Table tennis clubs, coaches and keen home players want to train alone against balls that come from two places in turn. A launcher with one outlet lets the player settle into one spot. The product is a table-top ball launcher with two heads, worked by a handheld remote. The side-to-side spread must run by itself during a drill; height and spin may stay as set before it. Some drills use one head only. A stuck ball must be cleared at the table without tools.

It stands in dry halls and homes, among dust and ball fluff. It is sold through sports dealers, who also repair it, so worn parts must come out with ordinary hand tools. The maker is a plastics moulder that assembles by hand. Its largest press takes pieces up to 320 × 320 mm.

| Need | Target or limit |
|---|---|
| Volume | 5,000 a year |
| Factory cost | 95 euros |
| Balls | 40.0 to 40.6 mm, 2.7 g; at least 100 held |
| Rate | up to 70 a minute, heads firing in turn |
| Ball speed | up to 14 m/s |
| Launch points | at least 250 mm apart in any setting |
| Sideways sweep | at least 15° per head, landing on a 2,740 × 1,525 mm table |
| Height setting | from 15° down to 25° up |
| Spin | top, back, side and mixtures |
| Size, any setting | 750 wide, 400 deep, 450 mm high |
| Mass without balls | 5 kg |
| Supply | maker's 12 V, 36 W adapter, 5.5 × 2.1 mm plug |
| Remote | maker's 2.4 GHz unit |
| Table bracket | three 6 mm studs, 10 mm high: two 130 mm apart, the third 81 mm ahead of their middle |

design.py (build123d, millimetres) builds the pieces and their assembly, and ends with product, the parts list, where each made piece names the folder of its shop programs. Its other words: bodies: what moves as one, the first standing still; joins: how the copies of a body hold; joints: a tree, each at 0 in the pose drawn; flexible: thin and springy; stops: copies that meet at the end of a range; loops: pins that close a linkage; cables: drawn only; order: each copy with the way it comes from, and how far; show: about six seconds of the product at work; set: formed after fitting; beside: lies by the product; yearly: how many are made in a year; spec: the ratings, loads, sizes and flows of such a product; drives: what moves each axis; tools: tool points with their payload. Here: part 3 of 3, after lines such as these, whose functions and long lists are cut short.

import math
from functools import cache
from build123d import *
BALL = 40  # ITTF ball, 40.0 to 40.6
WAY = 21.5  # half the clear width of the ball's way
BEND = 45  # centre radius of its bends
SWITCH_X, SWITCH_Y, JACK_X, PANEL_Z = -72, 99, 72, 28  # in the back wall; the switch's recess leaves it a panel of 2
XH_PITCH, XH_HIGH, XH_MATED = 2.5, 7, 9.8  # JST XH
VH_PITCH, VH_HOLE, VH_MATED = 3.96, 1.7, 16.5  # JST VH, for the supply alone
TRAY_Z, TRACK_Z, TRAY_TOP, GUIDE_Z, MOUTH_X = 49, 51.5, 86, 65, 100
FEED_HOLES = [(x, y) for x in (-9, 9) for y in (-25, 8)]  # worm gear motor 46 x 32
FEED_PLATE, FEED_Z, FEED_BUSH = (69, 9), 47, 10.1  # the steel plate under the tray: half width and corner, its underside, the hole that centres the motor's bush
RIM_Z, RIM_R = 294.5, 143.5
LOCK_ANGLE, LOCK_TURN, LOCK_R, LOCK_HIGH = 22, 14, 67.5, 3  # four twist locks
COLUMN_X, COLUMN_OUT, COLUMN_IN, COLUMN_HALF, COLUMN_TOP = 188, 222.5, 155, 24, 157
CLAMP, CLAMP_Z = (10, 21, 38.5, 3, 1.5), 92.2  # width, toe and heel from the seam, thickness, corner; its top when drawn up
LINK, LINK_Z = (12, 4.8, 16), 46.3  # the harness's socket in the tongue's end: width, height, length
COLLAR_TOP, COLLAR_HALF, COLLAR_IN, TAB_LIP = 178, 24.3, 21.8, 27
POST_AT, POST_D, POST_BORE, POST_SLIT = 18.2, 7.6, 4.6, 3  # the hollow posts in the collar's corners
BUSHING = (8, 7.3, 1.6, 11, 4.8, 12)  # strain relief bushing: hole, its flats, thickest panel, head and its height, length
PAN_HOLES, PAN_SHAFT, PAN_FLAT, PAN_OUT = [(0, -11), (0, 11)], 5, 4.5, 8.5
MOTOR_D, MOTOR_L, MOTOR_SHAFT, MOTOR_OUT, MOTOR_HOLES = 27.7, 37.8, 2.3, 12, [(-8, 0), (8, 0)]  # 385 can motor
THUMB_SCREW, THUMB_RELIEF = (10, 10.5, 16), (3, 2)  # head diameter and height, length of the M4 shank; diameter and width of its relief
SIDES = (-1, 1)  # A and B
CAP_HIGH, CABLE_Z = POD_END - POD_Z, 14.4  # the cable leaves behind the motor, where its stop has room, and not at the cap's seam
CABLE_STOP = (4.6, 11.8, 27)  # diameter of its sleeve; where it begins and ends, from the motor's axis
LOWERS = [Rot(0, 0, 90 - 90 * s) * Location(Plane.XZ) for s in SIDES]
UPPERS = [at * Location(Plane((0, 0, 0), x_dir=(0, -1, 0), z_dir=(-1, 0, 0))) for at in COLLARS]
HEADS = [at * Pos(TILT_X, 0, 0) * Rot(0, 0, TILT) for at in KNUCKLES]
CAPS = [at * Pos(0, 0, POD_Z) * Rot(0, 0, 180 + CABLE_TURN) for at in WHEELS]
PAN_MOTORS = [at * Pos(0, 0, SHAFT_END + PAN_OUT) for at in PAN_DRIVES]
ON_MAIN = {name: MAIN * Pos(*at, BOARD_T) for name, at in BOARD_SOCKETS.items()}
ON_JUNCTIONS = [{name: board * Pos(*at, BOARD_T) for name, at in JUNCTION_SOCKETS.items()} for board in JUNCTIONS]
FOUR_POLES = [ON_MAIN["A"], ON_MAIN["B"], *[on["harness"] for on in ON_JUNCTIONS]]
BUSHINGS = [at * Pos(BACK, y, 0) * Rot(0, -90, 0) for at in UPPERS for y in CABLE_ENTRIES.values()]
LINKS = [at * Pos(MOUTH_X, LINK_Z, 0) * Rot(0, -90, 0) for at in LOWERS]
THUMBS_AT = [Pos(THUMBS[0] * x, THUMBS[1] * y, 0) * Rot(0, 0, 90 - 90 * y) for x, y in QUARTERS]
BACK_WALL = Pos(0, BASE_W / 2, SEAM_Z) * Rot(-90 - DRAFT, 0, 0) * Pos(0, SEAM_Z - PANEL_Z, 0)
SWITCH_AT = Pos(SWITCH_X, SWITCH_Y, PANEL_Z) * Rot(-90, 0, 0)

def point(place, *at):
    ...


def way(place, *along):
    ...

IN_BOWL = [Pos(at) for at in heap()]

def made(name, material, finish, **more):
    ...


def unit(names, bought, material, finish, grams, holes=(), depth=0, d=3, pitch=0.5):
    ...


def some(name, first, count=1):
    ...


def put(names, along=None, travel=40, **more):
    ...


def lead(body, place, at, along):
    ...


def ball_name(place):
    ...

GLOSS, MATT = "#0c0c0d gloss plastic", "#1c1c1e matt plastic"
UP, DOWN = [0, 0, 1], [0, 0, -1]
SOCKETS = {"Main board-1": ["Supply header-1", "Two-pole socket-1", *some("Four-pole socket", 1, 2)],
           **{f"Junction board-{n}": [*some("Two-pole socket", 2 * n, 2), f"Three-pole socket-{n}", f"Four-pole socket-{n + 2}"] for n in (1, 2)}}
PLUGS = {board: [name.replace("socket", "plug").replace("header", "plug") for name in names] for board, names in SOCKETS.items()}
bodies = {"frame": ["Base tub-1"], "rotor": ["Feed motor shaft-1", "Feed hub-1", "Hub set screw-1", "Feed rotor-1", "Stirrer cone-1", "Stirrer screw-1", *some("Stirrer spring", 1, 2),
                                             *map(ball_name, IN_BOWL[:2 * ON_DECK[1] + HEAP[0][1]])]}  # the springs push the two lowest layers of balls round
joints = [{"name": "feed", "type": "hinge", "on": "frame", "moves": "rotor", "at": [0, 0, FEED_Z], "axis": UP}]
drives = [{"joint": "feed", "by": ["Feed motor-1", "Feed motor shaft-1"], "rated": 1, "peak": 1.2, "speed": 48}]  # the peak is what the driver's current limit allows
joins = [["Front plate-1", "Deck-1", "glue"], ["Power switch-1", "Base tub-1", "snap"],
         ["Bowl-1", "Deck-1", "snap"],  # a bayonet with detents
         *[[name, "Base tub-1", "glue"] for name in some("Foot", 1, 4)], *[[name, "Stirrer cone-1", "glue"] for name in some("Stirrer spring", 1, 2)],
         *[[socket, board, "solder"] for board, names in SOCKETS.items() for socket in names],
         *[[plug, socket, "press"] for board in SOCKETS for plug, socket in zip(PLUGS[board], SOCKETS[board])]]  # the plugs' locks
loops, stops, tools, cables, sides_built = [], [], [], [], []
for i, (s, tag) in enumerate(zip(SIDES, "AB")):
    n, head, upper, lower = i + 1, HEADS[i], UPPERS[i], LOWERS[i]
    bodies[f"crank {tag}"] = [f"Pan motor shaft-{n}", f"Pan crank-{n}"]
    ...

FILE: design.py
# Electrics. One rail of 12 V, 3 A comes from the adapter by the supply socket, the power switch and the supply plug (10 A) to the main board's 3 A fuse
# and polarity guard Q7; the board makes 3.3 V, 0.1 A from it for controller and radio. There are no brakes or fans, and the only sensors are three shunts.
# The remote's red button has the controller stop all drives; the power switch cuts them.
# Feed motor (1 N m at 0.3 A): bridge U3, by the feed leads. Shunt R13 holds it to 0.36 A, or 1.2 N m; the controller reads it, backs the star off in a jam, and stops at the third.
# Wheel motors (0.2 A in play, as the wheels' spin throws the ball; 0.82 A at rated torque, run up one after the other) and pan motors (0.1 A): low-side switches Q1 to Q6.
# The controller's comparators end each pulse when a head's two wheels draw 1.15 A through shunt R14 or R15, and stop a head that stays there.
# Each column's lead, plug and harness (12 V and three returns, 0.34 mm2, 3 A) carry 1.35 A at most to its junction board,
# and from there the two head cables and the pan leads, each through a resettable fuse.
# The rail gives 1.4 A in play, and 2.96 A with the feed and both heads at their limits.
LOOPS = {(-1, "lower"): [(-248, -119, 180), (-235, -56, 155), (-231, 8, 140), (-226, 45, 150), (-208, 62, 183), (-189, 68, 243)],
         (1, "lower"): [(163, -118, 176), (142, -62, 134), (134, -22, 121), (135, 18, 130), (152, 51, 172), (176, 64, 240)],
         (-1, "upper"): [(-143, -105, 296), (-148, -50, 237), (-150, -4, 188), (-153, 26, 176), (-167, 55, 205), (-177, 71, 256)],
         (1, "upper"): [(254, -84, 304), (238, -34, 240), (230, -4, 184), (223, 28, 165), (206, 57, 196), (187, 72, 256)]}
WORLD = Location()


def cable(d, finish, *through):
    cables.append({"d": d, "finish": finish, "through": list(through)})


def hanging(points):
    """Points of a free loop, each heading from the one before to the one after."""
    return [["frame", list(p), list((Vector(b) - Vector(a)).normalized())] for a, p, b in zip(points, points[1:], points[2:])]


def spare(points, side=1):
    """A loop in the base, which lets the board come out far enough to unplug it."""
    return hanging([(side * x, y, z) for x, y, z in points])


def on_arc(place, x, y, r, turns, z, sense):
    return [lead("frame", place, (*list(Vector(x, y) + Vector(r).rotate(Axis.Z, turn))[:2], z), Vector(0, sense).rotate(Axis.Z, turn)) for turn in turns]

for i, (s, tag) in enumerate(zip(SIDES, "AB")):
    upper, lower, head = UPPERS[i], LOWERS[i], f"head {tag}"
    for k, where in enumerate(("lower", "upper")):
        cap, bushing, plug = CAPS[2 * i + k], BUSHINGS[2 * i + k], ON_JUNCTIONS[i][where]
        (_, root, tip), (*_, high, length), tab = CABLE_STOP, BUSHING, MOTOR_D * 0.33 / math.sqrt(2)
        out, ends = lead(head, cap, (tip, 0, CABLE_Z), (1, 0, 0)), [lead("frame", bushing, (0, 0, z), (0, 0, -1)) for z in (high, high - length)]
        first, *rest = hanging([out[1], *LOOPS[s, where], point(bushing, 0, 0, 32)])  # 360 long or more, and the head's whole range takes 320
        swings_with = "frame" if (tag, where) == ("A", "upper") else f"barrel {tag}"  # the bowl stops this one
        cable(3.6, "black rubber", lead(head, cap, (root, 0, CABLE_Z), (1, 0, 0)), out, [swings_with, *first[1:]], *rest, *ends)
        cable(1.2, "red plastic", lead(head, cap, (root, -0.7, CABLE_Z), (-1, -0.5, 0)), lead(head, cap, (tab + 0.6, 0.6 - tab, CABLE_Z), (-0.5, -1, 0)))
        cable(1.2, "black plastic", lead(head, cap, (root, 0.7, CABLE_Z), (-1, 0.6, 0)), lead(head, cap, (2, 7.5, CABLE_Z), (-1, 0.3, 0)), lead(head, cap, (0.6 - tab, tab + 0.6, CABLE_Z), (-1, -0.4, 0)))
        for pole, colour in ((1, "red plastic"), (-1, "black plastic")):
            cable(1.2, colour, lead("frame", bushing, (0.7 * pole, 0, high - length), (0, 0, -1)), lead("frame", plug, (pole * XH_PITCH * (k + 1) / 2, 0, XH_MATED), (0, 0, -1)))
    for pole, colour in ((-1, "red plastic"), (1, "black plastic")):
        cable(1.3, colour, lead("frame", PAN_MOTORS[i], (-5, 4 * pole, 14), (-1, 0, 0)), lead("frame", upper, (-10, 314, 8 + 2 * pole), (-1, -0.8, 0.2)), lead("frame", upper, (-21.4, 301, 12 + 1.3 * pole), (0, -1, 0)),
              lead("frame", ON_JUNCTIONS[i]["pan"], (pole * XH_PITCH / 2, 0, XH_MATED), (0, 0, -1)))
    down, start = (0, -1, 0), lead("frame", ON_JUNCTIONS[i]["harness"], (0, 0, XH_MATED), (0, 0, 1))
    behind_bend = (-25, 272, 12), (-18, 254, 8 - s * 4), (-24.5, 235, 3 - s * 10), (-26, 220, -s * 15), (-25.9, 208, -s * 18)
    cable(3.4, "grey plastic", start, *hanging([start[1], *[point(upper, *at) for at in behind_bend]]), lead("frame", upper, behind_bend[-1], down),
          *[lead("frame", upper, (-POST_AT, y, -s * POST_AT), down) for y in (COLLAR_TOP + 9, COLUMN_TOP)],
          lead("frame", lower, (COLUMN_X + 18, 139, -s * 18.7), down),
          *on_arc(lower, COLUMN_X - BEND, TRACK_Z + WAY + BEND, 71.4, (0, -22, -45, -68), -s * 15, -1), *on_arc(lower, COLUMN_X - BEND, TRACK_Z + WAY + BEND, 71.4, (-90,), -s * 8, -1),
          lead("frame", LINKS[i], (0, 0, 1.5 - LINK[2]), (0, 0, 1)))
    cable(3.4, "grey plastic", lead("frame", LINKS[i], (0, 0, LINK[2] / 2), (0, 0, 1)),  # its loop lets the column come out far enough to unplug it
          *spare([(MOUTH_X - LINK[2] / 2, 0, LINK_Z), (74, -18, 39), (52, -42, 34), (32, -20, 36), (29, 8, 41.5), (29, 40, 34)], s), lead("frame", FOUR_POLES[i], (0, 0, XH_MATED), DOWN))
for pole, colour in ((-1, "red plastic"), (1, "black plastic")):
    cable(1.6, colour, lead("frame", WORLD, (8 * pole, -70, FEED_Z - 12.5), (0, -1, 0)), lead("frame", WORLD, (15 * pole, -77, 34), (pole, 0, 0)), lead("frame", WORLD, (22 * pole, -70, 34), (0, 1, 0)),
          *spare([(22, -70, 34), (22, 10, 34), (22, 50, 41), (12, 62, 41), (2, 48, 41), (1.3, 33, 38), (1.3, 20, 30)], pole), lead("frame", ON_MAIN["feed"], (pole * XH_PITCH / 2, 0, XH_MATED), DOWN))
cable(1.8, "red plastic", lead("frame", BACK_WALL, (JACK_X - 2, 0, -13), (0, 0, -1)), lead("frame", WORLD, (45, 72, 38), (-1, 0, 0)), lead("frame", WORLD, (-45, 72, 34), (-1, 0, 0)), lead("frame", SWITCH_AT, (3.5, 0, -17.1), (0, 0, 1)))
cable(1.8, "red plastic", lead("frame", SWITCH_AT, (-3.5, 0, -17.1), (0, 0, -1)),
      *spare([(-76, 82, 28), (-76, 55, 33), (-58, 38, 36), (-38, 56, 40), (-20, 78, 42), (22, 80, 43), (40, 80, 40)]), lead("frame", ON_MAIN["supply"], (-VH_PITCH / 2, 0, VH_MATED), DOWN))
cable(1.8, "black plastic", lead("frame", BACK_WALL, (JACK_X + 2, 0, -13), (0, 0, -1)), *spare([(74, 87, 28), (76, 50, 30), (58, 30, 32), (41, 48, 36), (38, 68, 42), (38, 85, 40)]), lead("frame", ON_MAIN["supply"], (VH_PITCH / 2, 0, VH_MATED), DOWN))


def running(beats):
    return {"feed": 60 * beats, "crank A": 160 * beats, "crank B": -160 * beats, **{f"{where} wheel {tag}": 1000 * beats for where in ("lower", "upper") for tag in "AB"}}


PROP = {"bought": "table tennis ball 40 mm", "material": "ABS", "grams": 2.7, "prop": True}
product = {
    "name": "Twin-head table tennis robot",
    "yearly": 5000,
    "pieces": {
        **{name: piece for names, material, finish in (
            (["Base tub", "Deck", "Head shell left", "Head shell right", "Pod cap", "Spin ring"], "ABS", GLOSS),
            (["Lower column screw half", "Lower column nut half", "Upper column screw half", "Upper column nut half", "Column hatch", "Bottom cover", "Feed tray", "Stirrer cone", "Blanking plate"], "ABS", MATT),
            (["Collar A", "Collar B", "Knuckle", "Barrel"], "PC", "clear"),
            (["Feed rotor", "Pan lever"], "acetal (POM)", "white plastic"),
            (["Wheel core", "Pan crank"], "PA6-GF30", "black plastic"),
            (["Thumb nut", "Wheel hub", "Feed hub"], "brass C360", "brass"),
            (["Roll pad"], "foam", "black rubber"),
            (["Pan motor plate", "Feed motor plate"], "galvanised steel DX51D", "zinc steel"),
            (["Main board", "Junction board"], "FR4", "green")) for one in names for name, piece in made(one, material, finish).items()},
        **made("Bowl", "PP", "#3a2e24 frosted clear"),
        **made("Front plate", "PET", "#c9cbd6 plastic"),
        **made("Thumb screw", "brass C360", "nickel", threads=[{"male": True, "d": 4, "pitch": 0.7, "from": [0, 0, -2], "to": [0, 0, -THUMB_SCREW[2]]}]),
        **made("Stirrer spring", "stainless steel 304", "stainless steel", flexible=True),
        **made("Ball spring", "stainless spring steel 301", "stainless steel", flexible=True),
        **made("Column clamp", "galvanised steel DX51D", "zinc steel", threads=[{"male": False, "d": 4, "pitch": 0.7, "from": [0, 0, 0], "to": [0, 0, CLAMP[3]]}]),
        **made("Tyre", "rubber NR", "#e8641b rubber"),
        **{name: {"bought": size} for size, names in {
            "TAPPING 2.9x9.5": ["Deck screw", "Cover screw", "Board screw", "Hatch screw", "Lever screw", "Pod screw"], "TAPPING 2.9x13": ["Tray screw"],
            "ISO7045 M3x6": ["Feed motor screw", "Pan motor screw", "Wheel screw"], "ISO7045 M3x30": ["Lower column bolt", "Upper column bolt", "Head bolt"],
            "ISO7045 M2.5x5": ["Wheel motor screw"], "ISO7045 M4x12": ["Stirrer screw"], "ISO4026 M4x5": ["Hub set screw"],  # these three and the pivot screw are bought with a nylon locking patch
            "ISO10511 M3": ["Lower column nut", "Upper column nut", "Head nut"], "DIN6799 2.3": ["Thumb screw clip"], "ISO4035 M4": ["Pivot nut"],
            "ISO4035 M8x1": ["Socket nut"], "ISO4017 M4x16": ["Tilt bolt"], "ISO7089 M3": ["Wheel washer"],
            "FOOT 20x1.5": ["Foot"], "SWITCH rocker": ["Power switch"], "JACK 5.5x2.1": ["Supply socket"]}.items() for name in names},
        "Pivot screw": {"bought": "ISO7380 M4x8", "finish": "zinc steel"},
        **unit(["Feed motor", "Feed motor shaft"], "JGY-370 gear motor with worm, 12 V 10 rpm, 1 N m", "zinc alloy", "zinc alloy", (147, 8.6), FEED_HOLES, -5),
        **unit(["Pan motor", "Pan motor shaft"], "flat spur gear motor 12 V 20 rpm, 0.2 N m, 200:1, shaft 5 mm", "steel", "zinc steel", (58, 2.5), PAN_HOLES, 6),
        **unit(["Wheel motor", "Wheel motor shaft"], "small brushed DC motor 385, 12 V, 9500 rpm", "steel", "zinc steel", (75.2, 0.48), MOTOR_HOLES, -3, 2.5, 0.45),
        **unit(["Two-pole socket"], "JST XH header B2B-XH-A, 3 A", "PA6", "white plastic", [0.3]),
        **unit(["Two-pole plug"], "JST XH plug XHP-2, 3 A", "PA6", "white plastic", [0.2]),
        **unit(["Three-pole socket"], "JST XH header B3B-XH-A, 3 A", "PA6", "white plastic", [0.4]),
        **unit(["Three-pole plug"], "JST XH plug XHP-3, 3 A", "PA6", "white plastic", [0.3]),
        **unit(["Four-pole socket"], "JST XH header B4B-XH-A, 3 A", "PA6", "white plastic", [0.5]),
        **unit(["Four-pole plug"], "JST XH plug XHP-4, 3 A", "PA6", "white plastic", [0.4]),
        **unit(["Feed lock washer", "Pan lock washer", "Wheel lock washer"], "spring lock washer M3, DIN 127 B, 3.1 x 6.2 x 0.8", "zinc steel", "zinc steel", [0.114] * 3),
        **unit(["Supply header"], "JST VH header B2P-VH-B, 10 A", "PA6", "white plastic", [0.5]),
        **unit(["Supply plug"], "JST VH plug VHR-2N, 10 A", "PA6", "white plastic", [0.8]),
        **unit(["Column socket"], "wire-to-wire socket, 4 poles, 3 A, panel mount", "PA6", "black plastic", [1]),
        **unit(["Column plug"], "wire-to-wire plug, 4 poles, 3 A, with latch", "PA6", "black plastic", [0.6]),
        **unit(["Cable stop"], "strain relief with bend sleeve, moulded on a 3.6 cable", "PVC", "black plastic", [0.15]),
        **unit(["Cable bushing"], "strain relief bushing, hole 8 x 7.3, round cord 3.8", "PA6", "black plastic", [0.54]),
        **unit(["Pivot washer"], "shoulder washer M4, sleeve 4.2 x 6 x 2.5, flange 9 x 0.8, zinc steel", "mild steel", "zinc steel", [0.6]),
        **unit(["Clutch washer"], "large or penny washer ISO7093 M3, 9 x 0.8, zinc steel", "mild steel", "zinc steel", [0.35]),
        "Clutch spring": {"bought": "disc spring DIN 2093 B, 14 x 7.2 x 0.5, 279 N", "material": "spring steel", "finish": "blackened steel", "grams": 0.44, "flexible": True},
        "Spring rivet": {"bought": "tubular rivet 2 x 0.3 x 3, DIN 7340, steel, grips 1.8", "material": "zinc steel", "finish": "zinc steel", "grams": 0.051, "set": True},
        "Orange ball": {**PROP, "finish": "#ff9a1f plastic"},
        "White ball": {**PROP, "finish": "white plastic"},
    },
    "bodies": bodies,
    "joins": joins,
    "joints": joints,
    "loops": loops,
    "stops": stops,
    "drives": drives,
    "tools": tools,
    "beside": ["Blanking plate-1"],
    "cables": cables,
    "order": [
        *sides_built,
        {"group": "board", "steps": [put("Main board-1"), put(SOCKETS["Main board-1"], UP, 15), put("Bottom cover-1", DOWN, 15), put(some("Board screw", 1, 4), UP, 20)]},
        {"group": "feeder", "steps": [put("Feed motor plate-1"), put(["Feed motor-1", "Feed motor shaft-1"], DOWN, 30), put(some("Feed lock washer", 1, 4), UP, 15), put(some("Feed motor screw", 1, 4), UP, 20),
                                      put("Feed hub-1", UP, 20), put("Hub set screw-1", [0, 1, 0], 10)]},
        {"group": "deck", "steps": [put("Deck-1"), put(some("Column clamp", 1, 4), DOWN, 45), put(some("Thumb screw", 1, 4), UP, 30),
                                    *[put(f"Thumb screw clip-{k}", way(at, 0, 1, 0), 8) for k, at in enumerate(THUMBS_AT, 1)]]},
        put("Base tub-1"), put(some("Foot", 1, 4), DOWN, 10), put(["Power switch-1", "Supply socket-1"], [0, 1, 0], 25), put("Socket nut-1", path=[[0, -14, 0], [0, 0, 50]]),
        put("@board", DOWN, 40), put(some("Cover screw", 1, 4), DOWN, 20), put(PLUGS["Main board-1"], UP, 60),
        put("@feeder", UP, 70), put("Feed tray-1", UP, 60), put(some("Tray screw", 1, 4), UP, 60), put("Feed rotor-1", UP, 45),
        put("@deck", UP, 60), put(some("Deck screw", 1, 4), UP, 30), put("Front plate-1", [0, -1, 0], 10),
        *[put(f"@column {tag}", [s, 0, 0], 70, aside={name: [0, 0, -2] for name in some("Column clamp", s + 2, 2)}) for s, tag in zip(SIDES, "AB")],  # with the thumb screws slack
        put("Stirrer cone-1", UP, 50), put("Stirrer screw-1", UP, 70), put("Stirrer spring-1", path=[[0, 10, 0], [0, 0, 30]]), put("Stirrer spring-2", path=[[0, -10, 0], [0, 0, 30]]),
        put("Bowl-1", UP, 260, turn={"at": [0, 0, 0], "axis": UP, "angle": -LOCK_TURN}), put("Blanking plate-1", UP, 20),
        *[put(ball_name(ball), UP, RIM_Z + BALL - ball.position.Z) for ball in IN_BOWL], *[put(f"Orange ball-{i + 1}", way(head, 1, 0, 0), 45) for i, head in enumerate(HEADS)]],
    "show": [{"move": {"pan A": 6, "pan B": -4, "tilt A": -12, "tilt B": 15, "roll A": 45, "roll B": 100}, "seconds": 1.2},
             {"move": running(1), "seconds": 1.4, "steady": True},
             {"move": {**running(2), "tilt A": 15, "tilt B": -12, "roll A": 0, "roll B": -20}, "seconds": 1.4, "steady": True},
             {"move": running(2.8), "seconds": 1.1, "steady": True},
             {"move": {**running(3.15), "ball A": 250}, "seconds": 0.5, "steady": True},
             {"move": {**running(3.5), "ball B": 250}, "seconds": 0.5, "steady": True}],
    "spec": {"grams": 4100, "volts": 12, "watts": 36},
}
